Hello,

We supply tools to small sheet-metal shops, ventilation fitters and school workshops. They keep asking for a bench-mounted box and pan brake worked by hand, since many have no power or air at the bench. We would take 300 a year.

It must fold 1.5 mm mild steel over a full 4 ft sheet (1,219 mm), and reach 130 degrees with the sheet in place. Users make trays and boxes 50 mm deep, from 60 mm to 1,000 mm wide, in width steps of 30 mm or less. Changing over should need one ordinary tool. Finished edges up to 30 mm high must pass under the open clamp. The tooling must set back from the bend line by anything from 0.5 to 3 mm, to suit the sheet.

One person should work it, for up to 200 bends a day in a dry, dusty shop. Clamping must take seconds and no more than 250 N on a hand, and the clamp must stay shut when let go.

The machine bolts to a bench with four M12 bolts. It may be 2 m long overall, with everything that sticks out, and weigh 190 kg at most, because of the hoists our customers have. It should cost no more than 1,200 euros to make.

Our works is a general machine builder: machining, grinding, sheet and plate work, fabrication, painting and assembly. Foundries, forges, heat treaters, platers, moulders and the usual stockists of steel and standard parts are all within reach.

Regards,
Purchasing

The designer's answer:

**What the fold asks**

A full-width bend in 1.5 mm sheet takes σbt²/4. With mild steel flowing at about 290 MPa that is 290 × 1,219 × 1.5² / 4, or 200 N m at the bending leaf. The moment is modest. The pull needed to keep the fingers down is harder to pin down, because it depends on how far the frame gives. I estimate up to 13 kN a side near full bend and size the load path for that; it has to be tested.

So there are three bodies: a stand with the bed, a clamping leaf with the fingers, and a bending leaf hinged at the bed's front edge. I put the hinge axis exactly on that edge, 326 mm above the bench, so the sheet turns about its own bend line.

**Stiff beams under 190 kg**

Each body is a beam 1.3 to 1.35 m long. Cast iron has about half of steel's modulus, so the clamping beam alone, 32 kg in steel plate, would need nearly twice the section and add some 25 kg. A solid steel bar as stiff vertically as that box would be about 80 mm square and weigh 66 kg. Either takes the machine over 190 kg, and castings also need patterns that 300 a year pay for slowly. I choose welded plate: an 8 mm beam plate, a 12 mm finger rail, an 8 mm shelf and a 6 mm back plate closed into a box. The bed is a 6 mm plate on a deep 8 mm web, with a ground bar along its front.

Each beam also gets a truss of two 12 mm rods and a threaded post. Its nut preloads the beam against sag. The bending leaf's truss lies in the middle plane of its 15 mm plate, so it crowns the edge without bowing it sideways.

**Fingers, box depth and the last few degrees**

Fingers 50.8, 76.2 and 101.6 mm wide, five, six and five of them, add up to 1,219.2 mm. They make every whole inch from 2 to 46, so the steps are 25.4 mm. All share one profile, milled from C45 bar, with the nose induction hardened. One cap screw holds each, drawing a clamp against the back of the rail. A step in the finger's back bears on the rail's ground edge, so clamping force does not shear the screw.

Folded box sides pass up between fingers until they meet the rail's rear lower corner, 60 mm above the bed.

The bending leaf hangs, and lifts the sheet with its top edge and the leg of an angle bar, a surface reaching 56 mm from the hinge. It stops when the angle bar meets the finger faces. With those at 49 degrees to the bed that happens at 132.2 degrees empty. A 1.5 mm sheet in between costs 1.5/56 radian, about 1.5 degrees, and the setback must then be near 4 mm, or the tips pinch the sheet sooner. That leaves about 131 degrees, where faces at 51 would leave only 129. The flatter face thins the nose to 46 degrees and lowers the rail over the box by 3 mm. The nose bears it: 13 kN a side is 26,000/1,219, or 21 N on each millimetre, and 1 mm behind the tip that bends it to 6 × 21 / tan² 46°, about 120 MPa. Hardened C45 takes several times as much.

**Shutting the clamp in one throw**

The leaf swings about shafts 200 mm behind the bend line and is pulled down at its ends. Screws there would have to move about 21 mm for 30 mm at the tips: eight turns of 2.5 mm pitch, twice, for every bend. That loses at 200 bends a day. I use an eccentric on each end with a throw of 13 mm. Half a turn moves the stud 26 mm, and the tips by 26 × 197/137, about 37 mm.

The eccentric's journal runs in the eye of an M14 link anchored to the stand. The lever rests on a peg 2 degrees past dead centre, so it stays shut. With 250 N at the grip, 200 mm from the hub's axis, I have 50 N m. Ten degrees before dead centre the eccentric's arm is 2.3 mm, and friction adds about 4.2 mm at a coefficient of 0.1, so the link can see over 7 kN. My aim of 5 kN a side at the finger tips means 5 × 197/137, or 7.2 kN, in the link and takes about 235 N. Two nuts on each link set the pressure for the sheet.

The two levers are not coupled. Opening one alone tilts the leaf by 26/1,376 radian, 1.1 degrees, so the rear shafts lie in upright slots where one can rise, and the ring in each eye is short enough to let the journal tilt.

**Setback**

Each rear shaft passes 2 mm off centre through a wheel in the end plate. Turning the wheel moves the leaf 2 mm either way from a setback of 3 mm. The wheel's centre also drops 2 mm, which tilts the leaf and takes off about 1 mm, so the range is 0 to about 4 mm. One screw locks each wheel. The pressure nuts have to be reset afterwards.

**A leaf that hangs over a bench**

The leaf plate weighs 25 kg with its centre 82 mm from the hinge, which is 20 N m when it lies level. A spring would do, but a 4 kg weight turned from stock bar, on a rod, does not fade. It sits 367 mm above the hinge and gives 14 N m; the rod adds under 2. The rod leans outward to pass under the shut left lever. Laying it flatter would lower the weight, and so its moment, and use up the 2 m limit: at 34 degrees the machine is 1,800 mm long over weight and right grip.

Handles that hang from the leaf and clear the bench would put the grips 232 mm from the hinge, and 200 N m would take about 430 N on each. So the two handles stand straight out from the leaf's front, 130 mm below the hinge, with the grips 500 mm from it. With the leaf down they lie 196 mm above the bench and reach 540 mm ahead of the bend line; at full bend they are still 100 mm in front of the finger faces. Each is a 20 mm bar let through the plate and welded on both sides. A pull of 250 N bends it there with 250 × 0.466, or 117 N m, which makes about 150 MPa, so it is S355.

Four wrapped bronze-lined bushes, 18 × 20 × 20 mm, carry the hinge. At 6.5 kN each the pressure is 6,500/(18 × 20), or 18 MPa. At these slow part-turns they serve with a drop of oil, and needle bearings would only add cost.

**Making 300 a year**

Plates are laser cut, and bores that carry fits are finished afterwards. Legs are laser cut and folded. Bars, angle and levers are sawn from stock sections. Hubs, studs, wheels, anchors and the weight are turned. Most of it is S235; S355 goes into the studs, uprights, link rods and pegs, trusses, finger clamps, weight rod, leaf handles and bed bar, and C45 into the fingers, shafts, setback wheels and anchors. Screws, nuts, washers, bushes, split pins and grips are bought.

Welding pulls long beams out of true, so each is welded and pressed straight first, then ground with 0.5 mm of stock on its working faces. Side plates, end plates, hinge cheeks and leaf handles follow, since they would block the wheel. They are set in jigs from the ground edges, and the hinge bores are reamed in line.

After painting, the bushes and rings are pressed in. The bending leaf goes on the stand with its hinge shafts, then the angle bar. The clamping leaf, with wheels and fingers fitted, is lowered between the uprights and gets its rear shafts. Links, handles and stud nuts follow, and the counterweight comes last.

**Check against the brief**

- Full 4 ft width: met, 1,219 mm of fingers on a 1,230 mm bed bar.
- 1.5 mm mild steel: not shown. At 13 kN a side I estimate about 160 MPa in beam and end plates, which yield at 235, 167 in the uprights (355) and 237 at the anchor pins' roots (305 if normalized). To be tested. Whether the gaping jaws fold a full width straight has to be worked out first.
- 130 degrees with sheet in: about 131 on paper, but only with the setback near 4 mm. The frame's give can use up that one degree and must still be reckoned in.
- Boxes 50 mm deep: met, 60 mm. Boxes of 75 or 100 mm are out of reach.
- Widths and steps: steps met, 25.4 mm; narrow boxes missed. The fingers start at 50.8 mm, but a 50 mm wall standing behind the bend clears the finger clamps only from about 109 mm back, so boxes that deep start at that width. For 60 mm the clamps must sit above the wall and the fingers be only 10 mm thick below its top, where a face at 49 degrees already stands 45 mm back; whether 10 mm carries the load has to be worked out.
- One tool for changing over: met for box widths, an 8 mm hexagon key. A new sheet thickness also takes a spanner on the pressure nuts, and a new setback a rod and a 6 mm key. There it is missed: those fastenings must all take one tool, unless the buyer, still to be asked, means widths only.
- 30 mm opening: met, about 37 mm at the finger tips and 34 mm under the rear of their soles.
- Setback 0.5 to 3 mm: met, 0 to about 4 mm.
- Clamping by hand, 250 N, staying shut: one throw of each lever takes seconds, and past dead centre it stays shut. The force is open: about 235 N on paper, but a friction coefficient above 0.11 takes it over 250; the friction is to be tested, and the levers lengthened if it is higher.
- One person: still open. The heaviest fold takes 200 N m, the weight of leaf and handles up to 17, and friction in the hinge bushes 4 × 6,500 × 0.1 × 0.009, or 23. Together that is 240 N m, and 240 / (2 × 0.5) is 240 N on each grip. The friction is to be tested, and so is whether one person can keep that up; if not, the handles must be longer.
- 200 bends a day in dust: wear to be tested, with dust, as nothing seals the hinges and eccentrics. Fatigue has to be worked out for the welds, first those of the leaf handles, and for the anchor pins.
- 2 m long: met, 1,800 mm.
- 190 kg: met. My budget was 155 kg; the pieces add up to about 167.
- Four M12 bolts: met, 14 mm holes.
- 1,200 euros: not costed, which must be done before release. Welded laser-cut plate, stock sections, one finger profile and plain bushes serve it.

Two weak spots remain. Under an even 10 kN of clamping I estimate that the jaws gape 0.9 mm in the middle, of which the trusses take out about 0.3, so the end fingers grip hardest. If a sum shows that the middle ones lose the sheet, the beams must be deeper. And the counterweight balances only part of the leaf, whose stop has no buffer. It must be lowered by hand; dropped from the top, it can bend the weight's rod slightly. Near full bend it all but balances, so it can stay up and then fall when knocked. It can also crush a hand against the stand, so a damper must slow it on the way down; its size has to be worked out from the unbalanced moment, up to 17 N m. The model below still lacks this damper, the slimmer fingers and, unless the buyer means widths only, fastenings that all take one tool. It can't be released until it has them.

design.py (build123d, millimetres) builds the pieces and their assembly, and ends with product, the parts list, where each made piece names the folder of its shop programs. Its other words: bodies: what moves as one, the first standing still; joins: how the copies of a body hold; joints: a tree, each at 0 in the pose drawn; after: joints that move first; holds_by: the pair that keeps a setting, or hand, or load; stops: copies that meet at the end of a range; loops: pins that close a linkage; order: each copy with the way it comes from, and how far; show: about six seconds of the product at work; stands: false if it is held, hung or bolted down; mounted: what a wall, door or bench holds; posed: set so for the photo, and falls to its stop; carries: the load of its use; yearly: how many are made in a year; spec: the ratings, loads, sizes and flows of such a product. Part 1 of 2:

FILE: design.py
"""Bench box and pan brake, 48 in. x runs along the bed, y = 0 is the bend line, z = 0 the bench."""
from math import asin, atan2, cos, degrees, radians, sin, tan

from build123d import *


SIDES = (-1, 1)  # left, right
UP = (Align.CENTER, Align.CENTER, Align.MIN)
DOWN = (Align.CENTER, Align.CENTER, Align.MAX)
EDGE = 1  # chamfer on turned ends
RUN = 0.05  # play of a shaft in its bore
DRESS = 0.5  # ground off the working faces, once their beams are welded and pressed straight to 0.3
BLUNT_R = 2  # plate corners that a hand can meet
OIL_D = 3  # oil holes over hinges and eccentrics

# Stand
BED_Z = 326  # the bed's face and the hinge axis
INSIDE = 661  # half the width between the side plates
SIDE_T = 15  # side plates and end plates
PLATE_T = 8  # web, beam and shelf
DECK_T = 6  # bed plate and back plate
FOOT_L, FOOT_W, FOOT_T, FOOT_Y = 345, 35, 6, 110
BENCH_HOLE_D, BENCH_HOLE_PITCH = 14, 310  # for M12 bench bolts
LEG_T, LEG_R, LEG_LEAN, LEG_REAR, LEG_TOP = 5, 5, 31, 224, 295
BED_BAR_L, BED_BAR_W, BED_BAR_STOCK = 1230, 60, 15
BED_FRONT, BED_CORNER, BED_REAR = 8, 34, 190
BED_TOP = BED_Z - BED_BAR_STOCK + DRESS
WEB_BOTTOM, WEB_END, WEB_TAPER = 135, 168, 25
SIDE_REAR, SIDE_BOTTOM, SIDE_KNEE, SIDE_STOP_Z, CORNER_R = 230, 228, 75, 268, 8
LUG_R, LUG_HEEL = 22, 45
UPRIGHT_W, UPRIGHT_T, UPRIGHT_BOTTOM, UPRIGHT_TOP = 50, 15, 280, 452
SLOT_W, SLOT_L = 20.3, 58
BOSS_D = 40
BOSS_L = 90  # it runs on behind the web, for a long weld
STRUT_W, STRUT_T, STRUT_X, BED_STRUT_L, BED_STRUT_LEAN = 40, 8, 470, 140, 45

# Trusses of bed, beam and bending leaf
TRUSS_D, TRUSS_ARM, TRUSS_ANGLE = 12, 420, 19
TRUSS_OFF = 13  # rod centre to plate
TRUSS_LUG_W, TRUSS_LUG_T, TRUSS_LUG_HOLE, TRUSS_LUG_AT = 30, 12, 12.5, 410
POST_FROM, POST_L, POST_THREAD, POST_NUT_AT = -4.5, 110, 50, 91
BED_APEX_Z, BEAM_APEX = 130, 338
LEAF_APEX, LEAF_TRUSS_ARM = 83, 262  # this truss lies in the plate's middle plane, so that it crowns the leaf without bowing it
POST_HOLE_DEPTH = 25  # in the leaf's lower edge

# Fingers and clamping leaf: lengths run up the finger's face from its tip, depths go behind that face
FINGERS = {50.8: 5, 76.2: 6, 101.6: 5}  # width: count, from the left
FINGER_PLAY = 0.04
SLOPE = 49
SETBACK, NIP = 3, 0.8  # tip behind the bend line and over the bed: it meets 1.5 sheet with the levers 60 from upright
LAND = 0.8  # flat on the tip
SOLE_RELIEF = 3  # the sole rises behind the tip, which so grips first at any setback
FINGER_L = 143
FINGER_T, SEAT, SHOULDER = 24, 20, 105  # the step in the back
FINGER_SCREW_AT, FINGER_HOLE, COUNTERBORE_D, COUNTERBORE_H = 94, 11, 17.5, 11
CLAMP_FROM, CLAMP_L, CLAMP_W, CLAMP_T = 72, 44, 35, 17
PAD_L, PAD_H, STEP_PLAY = 6, 1, 0.3  # the clamp bears only on a raised pad at each end, never on the rail's corner
DRAW = 0.1  # the screw rocks the clamp on its toe's pad until the heel has come down by this
RAIL_STOCK, RAIL_T = 60, 12
BEAM_HALF, BEAM_FROM, BEAM_TO = INSIDE - 2, FINGER_L + 1, 266
SHELF_TOP, SHELF_REAR = 430, 255
BACK_Y, BACK_AT, BACK_NECK, BACK_SHOULDER = 213, 258, 36, 100  # from the shelf up to the beam
NOTCH_W, NOTCH_DEPTH, NOTCH_PITCH = 95, 36, 240
END_REAR, END_TOP, END_BOTTOM, END_FRONT, END_BROW, END_CHIN = 225, 464, 352, 42, 386, 16

# Rear pivot and setback
PIVOT_Y, PIVOT_Z = 200, 392
SHAFT_D, SHAFT_L, SPLIT_PIN_HOLE, SPLIT_PIN_PITCH = 20, 72, 5, 55.4
WHEEL_D, WHEEL_L, WHEEL_FLANGE_D, WHEEL_FLANGE_T, WHEEL_THROW = 32, 15, 50, 12, 2  # setback from 0 to 4.2
TOMMY_D, TOMMY_DEPTH, TOMMY_POINT, TOMMY_ANGLES = 6, 8, 1.8, (45, 135, 225, 315)

# Eccentric clamp
LINK_Y, HUB_Z, ANCHOR_Z = 65, 393, 183
THROW, PAST_CENTRE, SWING = 13, 2, 180  # shut just past dead centre; the swing lifts the tips by 38
HUB_D, HUB_T, HUB_FLAT = 88, 16, 40
JOURNAL_D, JOURNAL_L, HUB_HOLE = 60, 20, 17
EYE_D, EYE_T = 90, 18
RING_D, RING_TIGHT, JOURNAL_PLAY = 66, 0.09, 0.25  # pressing the ring in takes up 0.08 of the play
RING_L = 9  # short, so that the journal can tilt 1.2 degrees in it while one lever is open and the other shut
PEG_D, PEG_L = 10, 31
LEVER_W, LEVER_T, LEVER_L, LEVER_RISE, LEVER_SPLAY = 25, 10, 211, 21, 12
LEVER_SHUT = 10  # its rise on the stop peg, 20 degrees of clamping stroke after the fingers meet the sheet
LEVER_OFF = 5  # above the hub's axis, so that the counterweight's rod passes under shut lever and peg
STUD_D, STUD_INSIDE, STUD_JOURNAL, STUD_THREAD_D, STUD_THREAD_L = 25, 20, 28, 16, 36
RELIEF_D, RELIEF_W = 13, 3
LINK_D, LINK_L, LINK_THREAD = 14, 210, 85
ANCHOR_D, ANCHOR_L, ANCHOR_FLATS, ANCHOR_SEAT_W, ANCHOR_HOLE = 32, 30, 24, 26, 14.5
ANCHOR_PIN_D, ANCHOR_PIN_L, ANCHOR_ROOT_R, ANCHOR_PLAY = 25, 50, 1.5, 1.5
GRIP_WALL, GRIP_TIGHT, LEAF_GRIP_L = 3.5, 0.6, 116
LEVER_GRIP_L, LEVER_GRIP_W, LEVER_GRIP_T, LEVER_GRIP_R, LEVER_GRIP_END = 110, 33, 20, 9, 6

# Bending leaf: depths go down from the hinge axis
TILT = 10
LEAF_T, LEAF_GAP, LEAF_DEPTH, LEAF_SHOULDER = 15, 1, 160, 42
FORK_W, FORK_T, FORK_DEPTH, FORK_PLAY = 45, 20, 120, 1
HINGE_D, HINGE_BUSH_D, HINGE_BUSH_L, HINGE_PLAY = 18, 20, 20, 0.1  # wrapped bush 18 x 20 x 20
ANGLE_H, ANGLE_W, ANGLE_T, ANGLE_L, ANGLE_HOLE = 50, 40, 5, 1220, 13.5
ANGLE_SCREW_X, ANGLE_SCREW_DEPTH = (-505, -200, 0, 200, 505), 30
HANDLE_D, HANDLE_L, HANDLE_HOLE, HANDLE_AT = 20, 536, 20.5, (485, 130)  # straight out from the leaf's front, grips 500 from the hinge
SOCKET_D, SOCKET_L, SOCKET_BORE, SOCKET_SCREW_PITCH = 40, 68, 22.25, 40
SOCKET_X, SOCKET_DEPTH, WEIGHT_LEAN = -644, 128, 34
ROD_D, ROD_L, ROD_TAIL = 22, 655, 70
WEIGHT_D, WEIGHT_L, WEIGHT_HOLE_DEPTH = 80, 105, 40

# Threads and standard parts
FINGER_M, ANGLE_M, SOCKET_M, LOCK_M, GRUB_M, STUD_WASHER_M = 10, 12, 10, 8, 6, 24
FINGER_SCREW_L, ANGLE_SCREW_L, SOCKET_SCREW_L, LOCK_SCREW_L, GRUB_L = 35, 20, 16, 16, 12
WASHER = {12: (13, 24, 2.5), 20: (21, 37, 3), 24: (25, 44, 4)}  # ISO 7089: bore, outside, thickness
WAVE_WASHER = (17, 30, 0.5)  # DIN 137 M16, pressed flat
NUT = {12: (18, 10.8), 14: (21, 12.8), 16: (24, 8)}  # ISO 4032, M16 ISO 4035: across flats, height
BUSH_EDGE = 0.6  # length of the hinge bush's lead-in
WRAPPED_BUSH_BORE = 25  # shaft diameter
WRAPPED_BUSH_OD = 28  # housing bore
WRAPPED_BUSH_L = 25  # length
WRAPPED_BUSH_CH = 1  # length of the 20 degree lead-in outside
CAP_HEAD = {8: (13, 6), 10: (16, 8)}  # ISO 4762: head, key
SPLIT_PIN_OPENED_D = 4.5  # diameter over both legs
SPLIT_PIN_OPENED_L = 32  # length from the eye's foot to the end of the short leg
SPLIT_PIN_OPENED_C = 9  # width of the eye
SPLIT_PIN_OPENED_B = 10  # height of the eye
SPLIT_PIN_OPENED_A = 4  # the long leg beyond the short one
SPLIT_PIN_OPENED_PIN = 20  # diameter of the pin or bolt that it goes through
SPLIT_PIN_OPENED_OPEN = 60  # angle by which each leg is bent

# What follows from the sizes
SIN, COS = sin(radians(SLOPE)), cos(radians(SLOPE))
TIP_Z = BED_Z + NIP + LAND
NOSE_ANGLE = SLOPE - SOLE_RELIEF
RAIL_W = RAIL_STOCK - DRESS
BEAM_BACK = SEAT - DRESS
RAIL_BACK = BEAM_BACK + RAIL_T
HEEL_H = RAIL_BACK - FINGER_T - DRAW
CLAMP_STEP = SHOULDER - STEP_PLAY - CLAMP_FROM
OUTSIDE = INSIDE + SIDE_T
END_OUTSIDE = BEAM_HALF + SIDE_T
HUB_X = END_OUTSIDE + WASHER[STUD_WASHER_M][2]
LINK_X = HUB_X + JOURNAL_L / 2
TO_SHUT = LEVER_RISE - LEVER_SHUT
STUD_Y, STUD_Z = LINK_Y - THROW * sin(radians(TO_SHUT - PAST_CENTRE)), HUB_Z - THROW * cos(radians(TO_SHUT - PAST_CENTRE))
WHEEL_Z = PIVOT_Z + WHEEL_THROW
WEB_REAR = LINK_Y - BOSS_D / 2
LEG_TOE = LINK_Y + BOSS_D / 2 / cos(radians(LEG_LEAN)) - (ANCHOR_Z - FOOT_T) * tan(radians(LEG_LEAN))  # the boss lies on the leg's front
LEAF_HALF = OUTSIDE + FORK_PLAY
LEAF_FACE = LEAF_GAP + LEAF_T
SCARF_AT = LEAF_APEX / sin(radians(TRUSS_ANGLE)) - TRUSS_D / 2 / cos(radians(TRUSS_ANGLE))  # where the truss rod's axis meets the leaf
HINGE_L = SIDE_T + 2 * (FORK_PLAY + FORK_T)
FULL_BEND = 180 - SLOPE + degrees(asin((SETBACK * SIN - (NIP + LAND) * COS) / (LEAF_FACE + ANGLE_W)))  # angle bar on the fingers
SHELF_FRONT = SETBACK + (RAIL_BACK + (SHELF_TOP - TIP_Z) * COS) / SIN
BACK_RISE = Vector(SETBACK + BACK_AT * COS + BEAM_BACK * SIN - BACK_Y, TIP_Z + BACK_AT * SIN - BEAM_BACK * COS - SHELF_TOP)


def rims(part):
    """The round edges at both ends of a turned piece."""
    ends = part.edges().filter_by(GeomType.CIRCLE).group_by(Axis.Z)
    return ends[0] + ends[-1]


def slab(length, width, thickness):
    with BuildPart() as plate:
        with BuildSketch():
            RectangleRounded(length, width, BLUNT_R)
        extrude(amount=thickness)
    return plate.part


def round_bar(d, length, edge=0):
    with BuildPart() as bar:
        Cylinder(d / 2, length, align=UP)
        if edge:
            chamfer(rims(bar), edge)
    return bar.part


def mitred_bar(length, width, thickness, start, end):
    """Flat bar along x; each end leans from square by its angle, across the thickness."""
    a, b = (thickness / 2 * tan(radians(lean)) for lean in (start, end))
    with BuildPart() as bar:
        with BuildSketch(Plane.XZ):
            Polygon((-a, -thickness / 2), (length - b, -thickness / 2), (length + b, thickness / 2), (a, thickness / 2), align=None)
        extrude(amount=width / 2, both=True)
    return bar.part


def sleeve(d, bore, length, edge):
    with BuildPart() as tube:
        Cylinder(d / 2, length, align=UP)
        Hole(bore / 2)
        if edge:
            chamfer(rims(tube), edge)
    return tube.part


# Stand


def make_foot():
    with BuildPart() as foot:
        with BuildSketch():
            RectangleRounded(FOOT_W, FOOT_L, BLUNT_R)
            with GridLocations(0, BENCH_HOLE_PITCH, 1, 2):
                Circle(BENCH_HOLE_D / 2, mode=Mode.SUBTRACT)
        extrude(amount=FOOT_T)
    return foot.part


def leg_panel():
    """Corners of the leg's flat panel between its two bends: toe, heel, top rear, top front."""
    bend, lean = LEG_R + LEG_T, radians(LEG_LEAN)
    toe = LEG_TOE + bend / cos(lean)
    return [(toe, FOOT_T), (LEG_REAR - bend, FOOT_T), (LEG_REAR - bend, LEG_TOP), (toe + (LEG_TOP - FOOT_T) * tan(lean), LEG_TOP)]


def make_leg(side):
    """Outer face on z = 0; both flanges turn toward the middle of the machine."""
    corners, bend = [Vector(c) for c in leg_panel()], LEG_R + LEG_T
    with BuildPart() as leg:
        with BuildSketch():
            Polygon(*corners, align=None)
        extrude(amount=LEG_T)
        for start, end in (corners[1:3], (corners[3], corners[0])):
            along = (end - start).normalized()
            with BuildSketch(Plane(start, x_dir=along.cross(Vector(0, 0, 1)), z_dir=-along)):
                with Locations((0, bend)):
                    Circle(bend)
                    Circle(LEG_R, mode=Mode.SUBTRACT)
                Rectangle(bend, bend, align=Align.MIN, mode=Mode.INTERSECT)
                with Locations((LEG_R, bend)):
                    Rectangle(LEG_T, FOOT_W - bend, align=Align.MIN)
            extrude(amount=-(end - start).length)
    return leg.part if side < 0 else mirror(leg.part, Plane.XY)


def make_left_leg():
    return make_leg(-1)


def make_right_leg():
    return make_leg(1)


def side_plate_outline():
    """The short upright edge under the lug stops the hanging leaf."""
    with BuildSketch() as outline:
        with BuildLine():
            Polyline((0, BED_Z + LUG_R), (LUG_R, BED_Z + LUG_R), (LUG_HEEL, BED_TOP), (SIDE_REAR, BED_TOP), (SIDE_REAR, SIDE_BOTTOM),
                     (SIDE_KNEE, SIDE_BOTTOM), (-LEAF_GAP, SIDE_STOP_Z), (-LEAF_GAP, BED_Z - LUG_R), (-LEAF_GAP, BED_Z), close=True)
        make_face()
        with Locations((0, BED_Z)):
            Circle(LUG_R)
        fillet(outline.vertices().group_by(Axis.X)[-1].sort_by(Axis.Y)[0], CORNER_R)
    return outline.sketch


def make_side_plate():
    with BuildPart() as plate:
        extrude(side_plate_outline(), SIDE_T / 2, both=True)
        with Locations((0, BED_Z)):
            Hole(HINGE_D / 2)
        with Locations(Pos(0, BED_Z) * Rot(-90, 0, 0)):
            Cylinder(GRUB_M / 2, LUG_R, align=UP, mode=Mode.SUBTRACT)
    return plate.part


def make_bed_plate():
    """Its front corners leave room for the hinge forks."""
    half = [(BED_BAR_L / 2, BED_FRONT), (BED_BAR_L / 2, BED_CORNER), (INSIDE, BED_CORNER), (INSIDE, BED_REAR)]
    with BuildPart() as plate:
        with BuildSketch():
            Polygon(*half, *[(-x, y) for x, y in reversed(half)], align=None)
        extrude(amount=DECK_T)
    return plate.part


def make_bed_web():
    half = [(INSIDE - WEB_TAPER, WEB_BOTTOM), (INSIDE, WEB_END), (INSIDE, BED_TOP - DECK_T)]
    with BuildPart() as web:
        with BuildSketch():
            Polygon(*half, *[(-x, y) for x, y in reversed(half)], align=None)
        extrude(amount=PLATE_T)
    return web.part


def make_bed_bar():
    with BuildPart() as bar:
        Box(BED_BAR_L, BED_BAR_W - DRESS, BED_Z - BED_TOP, align=(Align.CENTER, Align.MIN, Align.MIN))
    return bar.part


def make_bed_strut():
    return mitred_bar(BED_STRUT_L, STRUT_W, STRUT_T, BED_STRUT_LEAN, -BED_STRUT_LEAN)


def make_upright():
    """The rear shaft lies at the origin, on the bottom of the slot."""
    with BuildPart() as upright:
        with BuildSketch():
            with Locations((0, (UPRIGHT_TOP + UPRIGHT_BOTTOM) / 2 - PIVOT_Z)):
                RectangleRounded(UPRIGHT_W, UPRIGHT_TOP - UPRIGHT_BOTTOM, BLUNT_R)
            with Locations((0, (SLOT_L - SHAFT_D) / 2)):
                SlotOverall(SLOT_L, SLOT_W, rotation=90, mode=Mode.SUBTRACT)
        extrude(amount=UPRIGHT_T)
    return upright.part


def make_boss():
    return sleeve(BOSS_D, ANCHOR_PIN_D, BOSS_L, EDGE)


# Trusses


def make_truss_rod(length=TRUSS_ARM):
    """One arm of the V, along x; its mitred end lies against the post."""
    with BuildPart() as rod:
        with BuildSketch(Plane.YZ.offset(length)):
            Circle(TRUSS_D / 2)
        extrude(amount=-length - TRUSS_D)
        split(bisect_by=Plane.YZ.rotated((0, 0, -TRUSS_ANGLE)))
    return rod.part


def make_leaf_truss_rod():
    """Its outer end is scarfed to lie on the leaf's lower edge."""
    with BuildPart() as rod:
        add(make_truss_rod(LEAF_TRUSS_ARM))
        split(bisect_by=Plane(Pos(SCARF_AT, 0) * Rot(0, 0, -TRUSS_ANGLE) * FRONT))
    return rod.part


def make_truss_post():
    return round_bar(TRUSS_D, POST_L)


def truss_lug_outline():
    with BuildSketch() as outline:
        Circle(TRUSS_LUG_W / 2)
        Rectangle(TRUSS_LUG_W, TRUSS_OFF, align=(Align.CENTER, Align.MAX))
        split(bisect_by=Plane.XZ.offset(TRUSS_OFF), keep=Keep.BOTTOM)
    return outline.sketch


def make_truss_lug():
    """The rod runs along z, against the bottom of the hole."""
    with BuildPart() as lug:
        extrude(truss_lug_outline(), TRUSS_LUG_T)
        with Locations((0, (TRUSS_LUG_HOLE - TRUSS_D) / 2)):
            Hole(TRUSS_LUG_HOLE / 2)
    return lug.part


# Clamping leaf


def make_beam():
    return slab(2 * BEAM_HALF, BEAM_TO - BEAM_FROM, PLATE_T)


def make_finger_rail():
    """The fingers bear on its ground edge, y = 0, and its ground seat, z = 0; the beam laps on the rest."""
    seat_w = BEAM_FROM - SHOULDER
    with BuildPart() as rail:
        with BuildSketch(Plane.YZ):
            Polygon((0, 0), (0, DRESS - RAIL_T), (RAIL_W, DRESS - RAIL_T), (RAIL_W, DRESS), (seat_w, DRESS), (seat_w, 0), align=None)
        extrude(amount=BEAM_HALF, both=True)
    return rail.part


def make_shelf():
    return slab(2 * BEAM_HALF, SHELF_REAR - SHELF_FRONT, PLATE_T)


def make_back_plate():
    """Closes beam and shelf into a box that does not twist; the truss passes through its notches."""
    half = [(BEAM_HALF, 0), (BEAM_HALF, BACK_NECK), (BEAM_HALF - BACK_SHOULDER, BACK_RISE.length)]
    with BuildPart() as plate:
        with BuildSketch():
            Polygon(*half, *[(-x, y) for x, y in reversed(half)], align=None)
            with Locations((0, BACK_RISE.length)), GridLocations(NOTCH_PITCH, 0, 3, 1):
                RectangleRounded(NOTCH_W, 2 * NOTCH_DEPTH, CORNER_R, mode=Mode.SUBTRACT)
        extrude(amount=DECK_T)
    return plate.part


def end_plate_outline():
    brow = END_FRONT + (END_TOP - END_BROW) * COS / SIN
    with BuildSketch() as outline:
        Polygon((END_FRONT + END_CHIN, END_BOTTOM), (END_REAR, END_BOTTOM), (END_REAR, END_TOP), (brow, END_TOP),
                (END_FRONT, END_BROW), (END_FRONT, END_BOTTOM + END_CHIN), align=None)
        fillet(outline.vertices(), CORNER_R / 2)
    return outline.sketch


def make_end_plate():
    with BuildPart() as plate:
        extrude(end_plate_outline(), SIDE_T / 2, both=True)
        with Locations((STUD_Y, STUD_Z)):
            Hole(STUD_D / 2)
        with Locations((PIVOT_Y, WHEEL_Z)):
            Hole(WHEEL_D / 2)
        with Locations(Pos(PIVOT_Y, WHEEL_Z) * Rot(0, 90, 0)):
            Cylinder(LOCK_M / 2, END_REAR - PIVOT_Y, align=UP, mode=Mode.SUBTRACT)
    return plate.part


def make_stud():
    """z = 0 is the end plate's outer face."""
    with BuildPart() as stud:
        with Locations((0, 0, -STUD_INSIDE)):
            Cylinder((STUD_D - RUN) / 2, STUD_INSIDE + STUD_JOURNAL, align=UP)
        with Locations((0, 0, STUD_JOURNAL)):
            Cylinder(RELIEF_D / 2, RELIEF_W, align=UP)
        with Locations((0, 0, STUD_JOURNAL + RELIEF_W)):
            Cylinder(STUD_THREAD_D / 2, STUD_THREAD_L - RELIEF_W, align=UP)
        chamfer(stud.edges().sort_by(Axis.Z)[-1], 1.5 * EDGE)
    return stud.part

def make_finger(width):
    """Face on z = 0, tip on y = 0; the shoulder in its back bears on the rail's lower edge."""
    toe, sole = Vector(0, -LAND).rotate(Axis.Z, -NOSE_ANGLE), Vector(1, 0).rotate(Axis.Z, -NOSE_ANGLE)
    heel = toe - sole * ((FINGER_T + toe.Y) / sole.Y)
    with BuildPart() as finger:
        with BuildSketch(Plane.YZ):
            Polygon((0, 0), toe, heel, (SHOULDER, -FINGER_T), (SHOULDER, -SEAT), (FINGER_L, -SEAT), (FINGER_L, 0), align=None)
        extrude(amount=(width - FINGER_PLAY) / 2, both=True)
        with Locations((0, FINGER_SCREW_AT)):
            CounterBoreHole(FINGER_HOLE / 2, COUNTERBORE_D / 2, COUNTERBORE_H)
    return finger.part


def make_narrow_finger():
    return make_finger(min(FINGERS))


def make_middle_finger():
    return make_finger(sorted(FINGERS)[1])


def make_wide_finger():
    return make_finger(max(FINGERS))

def make_finger_clamp():
    """The heel's pad stands on the finger, the toe's on the rail, low behind the seat, where clamping tries to lift the finger off; the step, at the rail's edge, keeps it from turning."""
    toe = CLAMP_L - PAD_L
    with BuildPart() as clamp:
        with BuildSketch(Plane.YZ):
            Polygon((0, -CLAMP_T), (CLAMP_L, -CLAMP_T), (CLAMP_L, 0), (toe, 0), (toe, -PAD_H), (CLAMP_STEP, -PAD_H),
                    (CLAMP_STEP, HEEL_H - PAD_H), (PAD_L, HEEL_H - PAD_H), (PAD_L, HEEL_H), (0, HEEL_H), align=None)
        extrude(amount=CLAMP_W / 2, both=True)
        with Locations((0, FINGER_SCREW_AT - CLAMP_FROM)):
            Hole(FINGER_M / 2)
    return clamp.part


def tommy_hole():
    """Takes the rod that turns the wheel."""
    with BuildPart() as hole:
        with BuildSketch(Plane.XZ):
            Polygon((0, 0), (0, -TOMMY_DEPTH - TOMMY_POINT), (TOMMY_D / 2, -TOMMY_DEPTH), (TOMMY_D / 2, 0), align=None)
        revolve(axis=Axis.Z)
    return hole.part


def make_setback_wheel():
    with BuildPart() as wheel:
        Cylinder(WHEEL_FLANGE_D / 2, WHEEL_FLANGE_T, align=DOWN)
        Cylinder((WHEEL_D - RUN) / 2, WHEEL_L, align=UP)
        chamfer(rims(wheel), EDGE / 2)
        with Locations((0, -WHEEL_THROW)):
            Hole(SHAFT_D / 2)
        with Locations(*[Rot(0, 0, a) * Pos(WHEEL_FLANGE_D / 2, 0, -WHEEL_FLANGE_T / 2) * Rot(0, 90, 0) for a in TOMMY_ANGLES]):
            add(tommy_hole(), mode=Mode.SUBTRACT)
    return wheel.part


def make_rear_shaft():
    with BuildPart() as shaft:
        Cylinder((SHAFT_D - RUN) / 2, SHAFT_L)
        chamfer(rims(shaft), EDGE)
        with Locations(Plane.XZ), GridLocations(0, SPLIT_PIN_PITCH, 1, 2):
            Hole(SPLIT_PIN_HOLE / 2)
    return shaft.part


# Eccentric clamps


def stud_in_hub(side):
    """Where the stud passes through a hub whose lever points along x."""
    return Vector(THROW, 0).rotate(Axis.Z, side * (LEVER_SHUT + 90 + PAST_CENTRE))


def make_hub(side):
    with BuildPart() as hub:
        Cylinder((JOURNAL_D - JOURNAL_PLAY) / 2, JOURNAL_L, align=UP)
        with Locations((0, 0, JOURNAL_L)):
            Cylinder(HUB_D / 2, HUB_T, align=UP)
        chamfer(rims(hub), EDGE)
        split(bisect_by=Plane.YZ.offset(HUB_FLAT), keep=Keep.BOTTOM)
        with Locations(Pos(stud_in_hub(side)) * Rot(180, 0, 0)):
            CounterBoreHole(HUB_HOLE / 2, WRAPPED_BUSH_OD / 2, WRAPPED_BUSH_L)
    return hub.part


def make_left_hub():
    return make_hub(-1)


def make_right_hub():
    return make_hub(1)


def make_lever():
    """Welded on its two broad faces only: its edges meet the stop pegs."""
    return mitred_bar(LEVER_L, LEVER_W, LEVER_T, LEVER_SPLAY, 0)


def make_lever_grip():
    """The lever's end lies on z = 0, the mouth is below."""
    with BuildPart() as grip:
        with BuildSketch(Plane.XY.offset(LEVER_GRIP_END)):
            RectangleRounded(LEVER_GRIP_T, LEVER_GRIP_W, LEVER_GRIP_R)
        extrude(amount=-LEVER_GRIP_L)
        fillet(grip.edges().group_by(Axis.Z)[-1], LEVER_GRIP_R - 1)
        Box(LEVER_T - GRIP_TIGHT, LEVER_W - GRIP_TIGHT, LEVER_GRIP_L, align=DOWN, mode=Mode.SUBTRACT)
    return grip.part


def oiled_ring(d, bore, length):
    with BuildPart() as ring:
        Cylinder(d / 2, length)
        Hole(bore / 2)
        chamfer(rims(ring), EDGE / 2)
        with Locations(Rot(-90, 0, 0)):
            Cylinder(OIL_D / 2, d, align=UP, mode=Mode.SUBTRACT)
    return ring.part


def make_eye():
    return oiled_ring(EYE_D, RING_D, EYE_T)


def make_sleeve_ring():
    return oiled_ring(RING_D + RING_TIGHT, JOURNAL_D, RING_L)


def make_link_rod():
    return round_bar(LINK_D, LINK_L)


def make_stop_peg():
    return round_bar(PEG_D, PEG_L)


def make_anchor():
    with BuildPart() as anchor:
        Cylinder(ANCHOR_D / 2, ANCHOR_L)
        with Locations((0, 0, -ANCHOR_L / 2)):
            Cylinder((ANCHOR_PIN_D - RUN) / 2, ANCHOR_PIN_L, align=DOWN)
        fillet(anchor.edges().filter_by(GeomType.CIRCLE).group_by(Axis.Z)[1].sort_by(SortBy.RADIUS)[0], ANCHOR_ROOT_R)
        chamfer(rims(anchor), EDGE)
        with GridLocations(0, ANCHOR_FLATS + ANCHOR_D, 1, 2):
            Box(ANCHOR_D, ANCHOR_D, ANCHOR_SEAT_W, mode=Mode.SUBTRACT)
        with Locations(Plane.XZ):
            Hole(ANCHOR_HOLE / 2)
    return anchor.part


# Bending leaf


def leaf_outline(top=0):
    half = [(LEAF_HALF, -LEAF_DEPTH), (LEAF_HALF, -LEAF_SHOULDER), (BED_BAR_L / 2, -LEAF_SHOULDER), (BED_BAR_L / 2, top)]
    with BuildSketch() as outline:
        Polygon(*half, *[(-x, y) for x, y in reversed(half)], align=None)
        fillet(outline.vertices().group_by(Axis.Y)[0], BLUNT_R)
    return outline.sketch


def make_leaf_plate():
    with BuildPart() as plate:
        extrude(leaf_outline(), LEAF_T)
        with Locations(*[(x, -ANGLE_SCREW_DEPTH) for x in ANGLE_SCREW_X]):
            Hole(ANGLE_M / 2)
        with Locations(*[(s * HANDLE_AT[0], (HANDLE_HOLE - HANDLE_D) / 2 - HANDLE_AT[1]) for s in SIDES]):  # each handle lies on the bottom of its hole
            Hole(HANDLE_HOLE / 2)
        with Locations(Pos(0, -LEAF_DEPTH, LEAF_T / 2) * Rot(-90, 0, 0)):
            Cylinder(TRUSS_LUG_HOLE / 2, POST_HOLE_DEPTH, align=UP, mode=Mode.SUBTRACT)
    return plate.part


def make_cheek(depth):
    with BuildPart() as cheek:
        with Locations((0, FORK_W / 2)):
            Box(FORK_W, FORK_W / 2 + depth, FORK_T, align=(Align.CENTER, Align.MAX, Align.MIN))
        Hole(HINGE_BUSH_D / 2)
        with Locations(Pos(0, 0, FORK_T / 2) * Rot(-90, 0, 0)):
            Cylinder(OIL_D / 2, FORK_W, align=UP, mode=Mode.SUBTRACT)
    return cheek.part


def make_outer_cheek():
    return make_cheek(FORK_DEPTH)


def make_inner_cheek():
    return make_cheek(LEAF_SHOULDER)


def make_hinge_shaft():
    return round_bar(HINGE_D - HINGE_PLAY, HINGE_L, EDGE)


def make_angle_bar():
    """The corner lies on the x axis, the legs point along y and z."""
    with BuildPart() as bar:
        with BuildSketch(Plane.YZ):
            Rectangle(ANGLE_H, ANGLE_T, align=Align.MIN)
            Rectangle(ANGLE_T, ANGLE_W, align=Align.MIN)
        extrude(amount=ANGLE_L / 2, both=True)
        with Locations(*[(x, ANGLE_SCREW_DEPTH) for x in ANGLE_SCREW_X]):
            Hole(ANGLE_HOLE / 2)
    return bar.part


def make_leaf_handle():
    return round_bar(HANDLE_D, HANDLE_L)


def make_leaf_grip():
    """The handle's end lies on z = 0, the mouth is below."""
    with BuildPart() as grip:
        with Locations((0, 0, GRIP_WALL)):
            Cylinder(HANDLE_D / 2 + GRIP_WALL, LEAF_GRIP_L, align=DOWN)
        fillet(grip.edges().sort_by(Axis.Z)[-1], GRIP_WALL)
        Cylinder((HANDLE_D - GRIP_TIGHT) / 2, LEAF_GRIP_L, align=DOWN, mode=Mode.SUBTRACT)
    return grip.part


def make_socket():
    with BuildPart() as socket:
        Cylinder(SOCKET_D / 2, SOCKET_L)
        Hole(SOCKET_BORE / 2)
        chamfer(rims(socket), EDGE)
        with Locations(Plane.XZ), GridLocations(0, SOCKET_SCREW_PITCH, 1, 2):
            Cylinder(SOCKET_M / 2, SOCKET_D, align=UP, mode=Mode.SUBTRACT)
    return socket.part


def make_weight_rod():
    return round_bar(ROD_D, ROD_L, EDGE)


def make_weight():
    with BuildPart() as weight:
        Cylinder(WEIGHT_D / 2, WEIGHT_L, align=UP)
        chamfer(rims(weight), EDGE)
        Cylinder(SOCKET_BORE / 2, WEIGHT_HOLE_DEPTH, align=UP, mode=Mode.SUBTRACT)
    return weight.part


# Standard parts


def hexagon(flats, height):
    with BuildPart() as prism:
        with BuildSketch():
            RegularPolygon(flats / 2, 6, major_radius=False)
        extrude(amount=height)
        Cone(flats / 2 + height * tan(radians(60)), flats / 2, height, align=UP, mode=Mode.INTERSECT)
    return prism.part


def make_nut(m):
    with BuildPart() as nut:
        add(hexagon(*NUT[m]))
        Hole(m / 2)
    return nut.part


def make_cap_nut(flats=24, hexagon_h=12.8, dome_d=22.8, height=32, depth=19.2):
    with BuildPart() as nut:
        Cylinder(dome_d / 2, height - dome_d / 2, align=UP)
        with Locations((0, 0, height - dome_d / 2)):
            Sphere(dome_d / 2)
        add(hexagon(flats, hexagon_h))
        Cylinder(STUD_THREAD_D / 2, depth, align=UP, mode=Mode.SUBTRACT)
    return nut.part


def make_washer(bore, outside, thickness):
    return sleeve(outside, bore, thickness, 0)


def make_cap_screw(m, length):
    head, key = CAP_HEAD[m]
    with BuildPart() as screw:
        Cylinder(head / 2, m, align=UP)
        chamfer(screw.edges().sort_by(Axis.Z)[-1], m / 10)
        Cylinder(m / 2, length, align=DOWN)
        with BuildSketch(Plane.XY.offset(m)):
            RegularPolygon(key / 2, 6, major_radius=False)
        extrude(amount=-m / 2, mode=Mode.SUBTRACT)
    return screw.part


def make_angle_screw(head_h=7.5):
    with BuildPart() as screw:
        add(hexagon(NUT[ANGLE_M][0], head_h))
        Cylinder(ANGLE_M / 2, ANGLE_SCREW_L, align=DOWN)
    return screw.part


def make_set_screw():
    with BuildPart() as screw:
        Cylinder(GRUB_M / 2, GRUB_L, align=DOWN)
        with BuildSketch():
            RegularPolygon(GRUB_M / 4, 6, major_radius=False)
        extrude(amount=-GRUB_M / 2, mode=Mode.SUBTRACT)
    return screw.part


def wrapped_bush(bore, outside, length, lead_in):
    with BuildPart() as bush:
        Cylinder(outside / 2, length, align=UP)
        chamfer(bush.edges().filter_by(GeomType.CIRCLE), lead_in, lead_in * tan(radians(20)), reference=bush.faces().filter_by(GeomType.CYLINDER)[0])
        Cylinder(bore / 2, 3 * length, mode=Mode.SUBTRACT)
        chamfer(bush.edges().filter_by(GeomType.CIRCLE).filter_by(lambda e: abs(e.radius - bore / 2) < 0.01), 0.1 * (outside - bore))
        with Locations((0, -outside / 2, 0)):
            Box(0.1 + 0.008 * outside, outside, 3 * length, mode=Mode.SUBTRACT)  # the joint, away from the load
    return bush.part


def make_hinge_bush():
    """Pressed in with its oil hole under the cheek's."""
    with BuildPart() as bush:
        add(wrapped_bush(HINGE_D, HINGE_BUSH_D, HINGE_BUSH_L, BUSH_EDGE))
        with Locations(Pos(0, 0, HINGE_BUSH_L / 2) * Rot(-90, 0, 0)):
            Cylinder(OIL_D / 2, HINGE_BUSH_D, align=UP, mode=Mode.SUBTRACT)
    return bush.part


def make_wrapped_bush_bush():
    return wrapped_bush(WRAPPED_BUSH_BORE, WRAPPED_BUSH_OD, WRAPPED_BUSH_L, WRAPPED_BUSH_CH)


def make_split_pin_opened_pin():
    gap = 0.01 * SPLIT_PIN_OPENED_D  # half the play between the legs
    r = (SPLIT_PIN_OPENED_C - SPLIT_PIN_OPENED_D) / 2 + gap  # inside of the eye
    h = SPLIT_PIN_OPENED_B - SPLIT_PIN_OPENED_C / 2  # its centre
    r_foot = (h * h + gap * gap - r * r) / (2 * (r - gap))
    x, z = (r_foot + gap) * r / (r_foot + r), r_foot * h / (r_foot + r)
    with BuildPart() as pin:
        for side, length in ((1, SPLIT_PIN_OPENED_L + SPLIT_PIN_OPENED_A), (-1, SPLIT_PIN_OPENED_L)):
            with BuildSketch() as section:  # half-round wire, the flat inside
                Circle(SPLIT_PIN_OPENED_D / 2)
                with Locations((side * (gap - SPLIT_PIN_OPENED_D), 0)):
                    Rectangle(2 * SPLIT_PIN_OPENED_D, 2 * SPLIT_PIN_OPENED_D, mode=Mode.SUBTRACT)
            bend, turn = SPLIT_PIN_OPENED_D, radians(SPLIT_PIN_OPENED_OPEN)
            x_bent, z_bent = side * (gap + bend - bend * cos(turn)), -SPLIT_PIN_OPENED_PIN - bend * sin(turn)
            tail = length - SPLIT_PIN_OPENED_PIN - bend * turn
            with BuildLine(Plane.XZ) as leg:
                Line((side * gap, 0), (side * gap, -SPLIT_PIN_OPENED_PIN))
                TangentArc((side * gap, -SPLIT_PIN_OPENED_PIN), (x_bent, z_bent), tangent=(0, -1))
                Line((x_bent, z_bent), (x_bent + side * tail * sin(turn), z_bent - tail * cos(turn)))
            sweep(section.sketch, path=leg.line)
        with BuildLine(Plane.XZ) as eye_line:
            foot = TangentArc((-gap, 0), (-x, z), tangent=(0, 1))
            eye = TangentArc((-x, z), (x, z), tangent=foot % 1)
            TangentArc((x, z), (gap, 0), tangent=eye % 1)
        sweep(section.sketch, path=eye_line.line)
    return pin.part


# Places


def outward(side, x, y, z):
    """At one end of the machine: z points outward, y up."""
    return Plane((side * x, y, z), x_dir=(0, side, 0), z_dir=(side, 0, 0)).location


def on_hub(side, x, angle):
    """On a hub's axis: x points angle degrees up and back from straight ahead."""
    return outward(side, x, LINK_Y, HUB_Z) * Rot(0, 0, 90 + side * (90 - angle))


def across(x):
    """For outlines drawn in y and z."""
    return Plane.YZ.offset(x).location


LEAF = Pos(0, 0, BED_Z) * Rot(-TILT, 0, 0)
NOSE = Pos(0, SETBACK, TIP_Z) * Rot(SLOPE, 0, 0)
FRONT, BACK = Rot(90, 0, 0), Rot(90, 180, 0)  # z toward the operator; z away, both with y up
TRUSSES = [Pos(0, WEB_REAR + TRUSS_OFF, BED_APEX_Z) * BACK, NOSE * Pos(0, BEAM_APEX, -BEAM_BACK - TRUSS_OFF) * Rot(180, 0, 0)]
LEAF_TRUSS = LEAF * Pos(0, -LEAF_GAP - LEAF_T / 2, -LEAF_DEPTH - LEAF_APEX) * BACK
POSTS = [*[(truss, POST_NUT_AT) for truss in TRUSSES], (LEAF_TRUSS, LEAF_APEX)]  # and where their nuts bear
ARMS = [Rot(0, turn, 0) * Rot(0, 0, TRUSS_ANGLE) * Pos(TRUSS_D / 2 / cos(radians(TRUSS_ANGLE)), 0) for turn in (0, 180)]
LUGS = [Rot(0, 0, turn) * Pos(0, at) * FRONT for turn, at in ((0, POST_NUT_AT + TRUSS_LUG_T), *[(s * (90 - TRUSS_ANGLE), TRUSS_LUG_AT) for s in SIDES])]
WIDTHS = [w for w, count in FINGERS.items() for _ in range(count)]
FINGER_PLACES = [NOSE * Pos(sum(WIDTHS[:i]) + w / 2 - sum(WIDTHS) / 2, 0) for i, w in enumerate(WIDTHS)]
LEVERS = [on_hub(s, HUB_X + JOURNAL_L + HUB_T / 2, LEVER_RISE) * Pos(HUB_FLAT, -s * LEVER_OFF) * Rot(0, -LEVER_SPLAY, 0) for s in SIDES]
PEG_ANGLES = [LEVER_SHUT + swing + degrees(asin((2 * LEVER_OFF + edge * (LEVER_W + PEG_D)) / (EYE_D + PEG_D)))
              for swing, edge in ((0, -1), (SWING, 1))]  # the second, behind the eye
HANDLES = [LEAF * Pos(s * HANDLE_AT[0], -LEAF_GAP - HANDLE_L, -HANDLE_AT[1]) * FRONT for s in SIDES]
ANGLE_SCREWS = [LEAF * Pos(x, -LEAF_FACE - ANGLE_T, -ANGLE_SCREW_DEPTH) * FRONT for x in ANGLE_SCREW_X]
SOCKET = LEAF * Pos(SOCKET_X, -LEAF_FACE - SOCKET_D / 2, -SOCKET_DEPTH) * Rot(0, -WEIGHT_LEAN, 0)
CHEEK_X = (LEAF_HALF, INSIDE - FORK_PLAY - FORK_T)  # outer, inner
SHAFT_X = (BEAM_HALF - WHEEL_FLANGE_T + OUTSIDE + UPRIGHT_T) / 2
HUB_FACE = HUB_X + JOURNAL_L + HUB_T
NUT_X = HUB_FACE + WAVE_WASHER[2]  # the two nuts lock each other on the wave washer, whose drag holds the lever where it is left

if __name__ == "__main__":
    finger = dict(zip(FINGERS, (make_narrow_finger(), make_middle_finger(), make_wide_finger())))
    row = {w: [place * finger[w] for place, width in zip(FINGER_PLACES, WIDTHS) if width == w] for w in FINGERS}
    narrow, middle, wide = row.values()
    clamp, finger_screw, lug = make_finger_clamp(), make_cap_screw(FINGER_M, FINGER_SCREW_L), make_truss_lug()
    assembly = Compound(children=[
        *[Pos(s * (INSIDE - FOOT_W / 2), FOOT_Y) * make_foot() for s in SIDES],  # Foot
        across(-INSIDE) * make_left_leg(),  # Left leg-1
        across(INSIDE) * make_right_leg(),  # Right leg-1
        *[across(s * (INSIDE + OUTSIDE) / 2) * make_side_plate() for s in SIDES],  # Side plate
        Pos(0, 0, BED_TOP - DECK_T) * make_bed_plate(),  # Bed plate-1
        Pos(0, WEB_REAR) * FRONT * make_bed_web(),  # Bed web-1
        Pos(0, 0, BED_TOP) * make_bed_bar(),  # Bed bar-1
        *[Pos(s * STRUT_X, WEB_REAR, BED_TOP - DECK_T - BED_STRUT_L * sin(radians(BED_STRUT_LEAN))) * Rot(BED_STRUT_LEAN, 0, 90) * make_bed_strut() for s in SIDES],  # Bed strut
        *[outward(s, OUTSIDE, PIVOT_Y, PIVOT_Z) * make_upright() for s in SIDES],  # Upright
        *[outward(s, LINK_X - ANCHOR_L / 2 - ANCHOR_PLAY - BOSS_L, LINK_Y, ANCHOR_Z) * make_boss() for s in SIDES],  # Boss
        *[truss * place * make_truss_rod() for truss in TRUSSES for place in ARMS],  # Truss rod
        *[LEAF_TRUSS * place * make_leaf_truss_rod() for place in ARMS],  # Leaf truss rod
        *[truss * Pos(0, POST_FROM) * Rot(-90, 0, 0) * make_truss_post() for truss, _ in POSTS],  # Truss post
        *[truss * Pos(0, at) * FRONT * make_nut(TRUSS_D) for truss, at in POSTS],  # Truss nut
        *[truss * place * lug for truss in TRUSSES for place in LUGS],  # Truss lug
        NOSE * Pos(0, (BEAM_FROM + BEAM_TO) / 2, -BEAM_BACK) * make_beam(),  # Beam-1

        NOSE * Pos(0, SHOULDER, -SEAT) * make_finger_rail(),  # Finger rail-1
        Pos(0, (SHELF_FRONT + SHELF_REAR) / 2, SHELF_TOP - PLATE_T) * make_shelf(),  # Shelf-1
        Pos(0, BACK_Y, SHELF_TOP) * Rot(degrees(atan2(BACK_RISE.Y, BACK_RISE.X)), 0, 0) * Pos(0, 0, -DECK_T) * make_back_plate(),  # Back plate-1

        *[across(s * (BEAM_HALF + END_OUTSIDE) / 2) * make_end_plate() for s in SIDES],  # End plate
        *[outward(s, END_OUTSIDE, STUD_Y, STUD_Z) * make_stud() for s in SIDES],  # Stud
        *narrow,  # Narrow finger
        *middle,  # Middle finger
        *wide,  # Wide finger
        *[place * Pos(0, CLAMP_FROM, -RAIL_BACK) * clamp for place in FINGER_PLACES],  # Finger clamp
        *[place * Pos(0, FINGER_SCREW_AT, -COUNTERBORE_H) * finger_screw for place in FINGER_PLACES],  # Finger screw
        *[outward(s, BEAM_HALF, PIVOT_Y, WHEEL_Z) * make_setback_wheel() for s in SIDES],  # Setback wheel
        *[Pos(s * (BEAM_HALF + END_OUTSIDE) / 2, PIVOT_Y + (WHEEL_D - RUN) / 2 + LOCK_SCREW_L, WHEEL_Z) * BACK * make_cap_screw(LOCK_M, LOCK_SCREW_L) for s in SIDES],  # Lock screw
        *[outward(s, SHAFT_X, PIVOT_Y, PIVOT_Z) * Rot(0, 0, 90) * make_rear_shaft() for s in SIDES],  # Rear shaft
        *[outward(s, x, PIVOT_Y, PIVOT_Z) * make_washer(*WASHER[SHAFT_D]) for s in SIDES for x in (BEAM_HALF - WHEEL_FLANGE_T - WASHER[SHAFT_D][2], OUTSIDE + UPRIGHT_T)],  # Shaft washer
        *[Pos(s * (SHAFT_X + end * SPLIT_PIN_PITCH / 2), PIVOT_Y + SHAFT_D / 2, PIVOT_Z - (SPLIT_PIN_HOLE - SPLIT_PIN_OPENED_D) / 2) * Rot(-90, 0, 90) * make_split_pin_opened_pin() for s in SIDES for end in SIDES],  # Split pin
        *[outward(s, END_OUTSIDE, STUD_Y, STUD_Z) * make_washer(*WASHER[STUD_WASHER_M]) for s in SIDES],  # Stud washer
        *[outward(s, HUB_FACE, STUD_Y, STUD_Z) * make_washer(*WAVE_WASHER) for s in SIDES],  # Wave washer
        *[outward(s, NUT_X, STUD_Y, STUD_Z) * make_nut(STUD_THREAD_D) for s in SIDES],  # Stud nut
        *[outward(s, NUT_X + NUT[STUD_THREAD_D][1], STUD_Y, STUD_Z) * make_cap_nut() for s in SIDES],  # Cap nut
        on_hub(-1, HUB_X, LEVER_RISE) * make_left_hub(),  # Left hub-1
        on_hub(1, HUB_X, LEVER_RISE) * make_right_hub(),  # Right hub-1
        *[outward(s, HUB_X, STUD_Y, STUD_Z) * make_wrapped_bush_bush() for s in SIDES],  # Hub bush
        *[place * make_lever() for place in LEVERS],  # Lever
        *[place * Pos(LEVER_L, 0) * Rot(0, 90, 0) * make_lever_grip() for place in LEVERS],  # Lever grip
        *[outward(s, LINK_X, LINK_Y, HUB_Z) * make_eye() for s in SIDES],  # Eye
        *[outward(s, LINK_X, LINK_Y, HUB_Z) * make_sleeve_ring() for s in SIDES],  # Sleeve ring
        *[on_hub(s, LINK_X - EYE_T / 2, a) * Pos((EYE_D + PEG_D) / 2, 0) * make_stop_peg() for s in SIDES for a in PEG_ANGLES],  # Stop peg
        *[Pos(s * LINK_X, LINK_Y, HUB_Z - EYE_D / 2 - LINK_L) * make_link_rod() for s in SIDES],  # Link rod
        *[outward(s, LINK_X, LINK_Y, ANCHOR_Z) * make_anchor() for s in SIDES],  # Anchor
        *[Pos(s * LINK_X, LINK_Y, ANCHOR_Z) * Rot(turn, 0, 0) * Pos(0, 0, ANCHOR_FLATS / 2) * make_nut(LINK_D) for s in SIDES for turn in (0, 180)],  # Pressure nut
        LEAF * Pos(0, -LEAF_GAP) * FRONT * make_leaf_plate(),  # Leaf plate-1
        *[LEAF * outward(s, CHEEK_X[0], 0, 0) * make_outer_cheek() for s in SIDES],  # Outer cheek
        *[LEAF * outward(s, CHEEK_X[1], 0, 0) * make_inner_cheek() for s in SIDES],  # Inner cheek
        *[LEAF * outward(s, x + (FORK_T - HINGE_BUSH_L) / 2, 0, 0) * make_hinge_bush() for s in SIDES for x in CHEEK_X],  # Hinge bush
        *[outward(s, CHEEK_X[1], 0, BED_Z) * make_hinge_shaft() for s in SIDES],  # Hinge shaft
        *[Pos(s * (INSIDE + OUTSIDE) / 2, 0, BED_Z + (HINGE_D - HINGE_PLAY) / 2 + GRUB_L) * make_set_screw() for s in SIDES],  # Set screw
        LEAF * Pos(0, -LEAF_FACE) * Rot(90, 0, 180) * make_angle_bar(),  # Angle bar-1
        *[place * make_washer(*WASHER[ANGLE_M]) for place in ANGLE_SCREWS],  # Angle washer
        *[place * Pos(0, 0, WASHER[ANGLE_M][2]) * make_angle_screw() for place in ANGLE_SCREWS],  # Angle screw
        *[place * Pos(0, 0, -HANDLE_L) * make_leaf_handle() for place in HANDLES],  # Leaf handle
        *[place * make_leaf_grip() for place in HANDLES],  # Leaf grip
        SOCKET * make_socket(),  # Socket-1
        *[SOCKET * Pos(0, -ROD_D / 2 - SOCKET_SCREW_L, s * SOCKET_SCREW_PITCH / 2) * FRONT * make_cap_screw(SOCKET_M, SOCKET_SCREW_L) for s in SIDES],  # Socket screw
        SOCKET * Pos(0, 0, -ROD_TAIL) * make_weight_rod(),  # Weight rod-1
        SOCKET * Pos(0, 0, ROD_L - ROD_TAIL - WEIGHT_HOLE_DEPTH) * make_weight(),  # Weight-1
    ])

S235, S355, C45 = "mild steel S235", "structural steel S355", "steel C45"
PAINT, GREY, BRIGHT, BLACK = "#d2d2d2 paint", "#a6a6a6 paint", "steel", "blackened steel"
MADE = {
    (S235, PAINT): ["Foot", "Left leg", "Right leg", "Side plate", "Bed plate", "Bed web", "Bed strut", "Boss",
                    "Beam", "Finger rail", "Shelf", "Back plate", "End plate", "Left hub", "Right hub", "Lever", "Eye",
                    "Leaf plate", "Outer cheek", "Inner cheek", "Angle bar", "Socket"],
    (S235, GREY): ["Weight"],
    (S355, GREY): ["Weight rod"],
    (S355, BLACK): ["Finger clamp"],
    (S355, PAINT): ["Upright", "Truss rod", "Leaf truss rod", "Truss post", "Truss lug", "Link rod", "Stop peg", "Leaf handle"],
    (S355, BRIGHT): ["Bed bar", "Stud"],
    (C45, BRIGHT): ["Narrow finger", "Middle finger", "Wide finger", "Hinge shaft", "Rear shaft"],
    (C45, PAINT): ["Setback wheel", "Anchor"],
    ("phosphor bronze", "bronze"): ["Sleeve ring"],
}
THREADED = {"Link rod": {"threads": [{"male": True, "d": LINK_D, "pitch": 2, "from": [0, 0, 0], "to": [0, 0, LINK_THREAD]}]}}
BOUGHT = {
    "Finger screw": {"bought": f"ISO4762 M{FINGER_M}x{FINGER_SCREW_L}", "finish": BLACK},
    "Socket screw": {"bought": f"ISO4762 M{SOCKET_M}x{SOCKET_SCREW_L}", "finish": BLACK},
    "Lock screw": {"bought": f"ISO4762 M{LOCK_M}x{LOCK_SCREW_L}"},
    "Set screw": {"bought": f"ISO4026 M{GRUB_M}x{GRUB_L}"},
    "Angle screw": {"bought": f"ISO4017 M{ANGLE_M}x{ANGLE_SCREW_L}", "finish": BLACK},
    "Angle washer": {"bought": f"ISO7089 M{ANGLE_M}", "finish": BLACK},
    "Shaft washer": {"bought": f"ISO7089 M{SHAFT_D}"},
    "Stud washer": {"bought": f"ISO7089 M{STUD_WASHER_M}"},
    "Wave washer": {"bought": f"DIN137 M{STUD_THREAD_D}", "finish": BLACK},
    "Stud nut": {"bought": f"ISO4035 M{STUD_THREAD_D}", "finish": BLACK},
    "Cap nut": {"bought": f"DIN1587 M{STUD_THREAD_D}", "finish": BLACK},
    "Pressure nut": {"bought": f"ISO4032 M{LINK_D}"},
    "Truss nut": {"bought": f"ISO4032 M{TRUSS_D}"},
    "Hinge bush": {"bought": "wrapped composite bush 18 x 20 x 20, with oil hole", "material": "mild steel strip with sintered bronze and PTFE lining", "finish": "tin-plated steel", "grams": 9},
    "Hub bush": {"bought": "wrapped composite bush 25 x 28 x 25", "material": "mild steel strip with sintered bronze and PTFE lining", "finish": "tin-plated steel", "grams": 23},
    "Split pin": {"bought": "opened split pin ISO1234 5 x 32, in 20 mm pin, zinc-plated steel", "material": "mild steel", "finish": "zinc steel", "grams": 6, "set": True},
    "Lever grip": {"bought": f"push-on grip for {LEVER_W} x {LEVER_T} flat bar, {LEVER_GRIP_L} long", "material": "rubber NBR", "finish": "black rubber", "grams": 48},
    "Leaf grip": {"bought": f"push-on grip for {HANDLE_D} round bar, {LEAF_GRIP_L} long", "material": "rubber NBR", "finish": "black rubber", "grams": 40},
}
ENDS = {1: "Left", 2: "Right"}
LEFT, RIGHT, ABOVE, BELOW, AHEAD, BEHIND = [-1, 0, 0], [1, 0, 0], [0, 0, 1], [0, 0, -1], [0, -1, 0], [0, 1, 0]
OUT, IN = {1: LEFT, 2: RIGHT}, {1: RIGHT, 2: LEFT}


def copies(piece, last=2, first=1):
    return [f"{piece}-{n}" for n in range(first, last + 1)]


def way(place, x=0, y=0, z=0):
    """A direction of that place, in the product's frame."""
    return list((place * Pos(x, y, z)).position - place.position)


def put(names, direction=ABOVE, travel=60):
    return {"put": [names] if isinstance(names, str) else names, "from": direction, "travel": travel}


def group(name, *steps):
    return {"group": name, "steps": list(steps)}


def truss_copies(n):
    return [f"Truss post-{n}", f"Truss nut-{n}", *copies("Truss rod", 2 * n, 2 * n - 1), *copies("Truss lug", 3 * n, 3 * n - 2)]


def truss_group(n):
    post, *rest = truss_copies(n)
    middle, *ends = [way(TRUSSES[n - 1] * place, z=-1) for place in LUGS]
    return group(f"truss {n}", {"put": [post]}, *[put(name, direction) for name, direction in zip(rest, (middle, *ends, middle, *ends))])


def truss_welds(n, plate):
    post, _, first, second, *lugs = truss_copies(n)
    return [[first, post], [second, post], [lugs[1], first], [lugs[2], second], *[[lug, plate] for lug in lugs]]


FINGER_COPIES = [copy for name, count in zip(("Narrow", "Middle", "Wide"), FINGERS.values()) for copy in copies(f"{name} finger", count)]
WELDS = [  # MIG fillets, in jigs; none where the hanging leaf meets the side plates
    ["Bed bar-1", "Bed plate-1"], ["Bed web-1", "Bed plate-1"], ["Finger rail-1", "Beam-1"], ["Shelf-1", "Finger rail-1"],
    ["Back plate-1", "Beam-1"], ["Back plate-1", "Shelf-1"], ["Socket-1", "Leaf plate-1"], ["Weight rod-1", "Weight-1"],
    *truss_welds(1, "Bed web-1"), *truss_welds(2, "Beam-1"), *[[rod, to] for rod in copies("Leaf truss rod") for to in ("Truss post-3", "Leaf plate-1")],
    *[pair for n, end in ENDS.items() for pair in (
        [f"Foot-{n}", f"{end} leg-1"], [f"{end} leg-1", f"Side plate-{n}"], [f"Side plate-{n}", "Bed plate-1"], [f"Side plate-{n}", "Bed web-1"],
        [f"Upright-{n}", f"Side plate-{n}"], [f"Boss-{n}", f"{end} leg-1"], [f"Boss-{n}", "Bed web-1"],
        [f"Bed strut-{n}", "Bed web-1"], [f"Bed strut-{n}", "Bed plate-1"],
        [f"End plate-{n}", "Beam-1"], [f"End plate-{n}", "Finger rail-1"], [f"End plate-{n}", "Shelf-1"], [f"End plate-{n}", "Back plate-1"],
        [f"Stud-{n}", f"End plate-{n}"],
        [f"Outer cheek-{n}", "Leaf plate-1"], [f"Inner cheek-{n}", "Leaf plate-1"], [f"Leaf handle-{n}", "Leaf plate-1"],
        [f"Lever-{n}", f"{end} hub-1"], [f"Link rod-{n}", f"Eye-{n}"], [f"Stop peg-{2 * n - 1}", f"Eye-{n}"], [f"Stop peg-{2 * n}", f"Eye-{n}"])]]
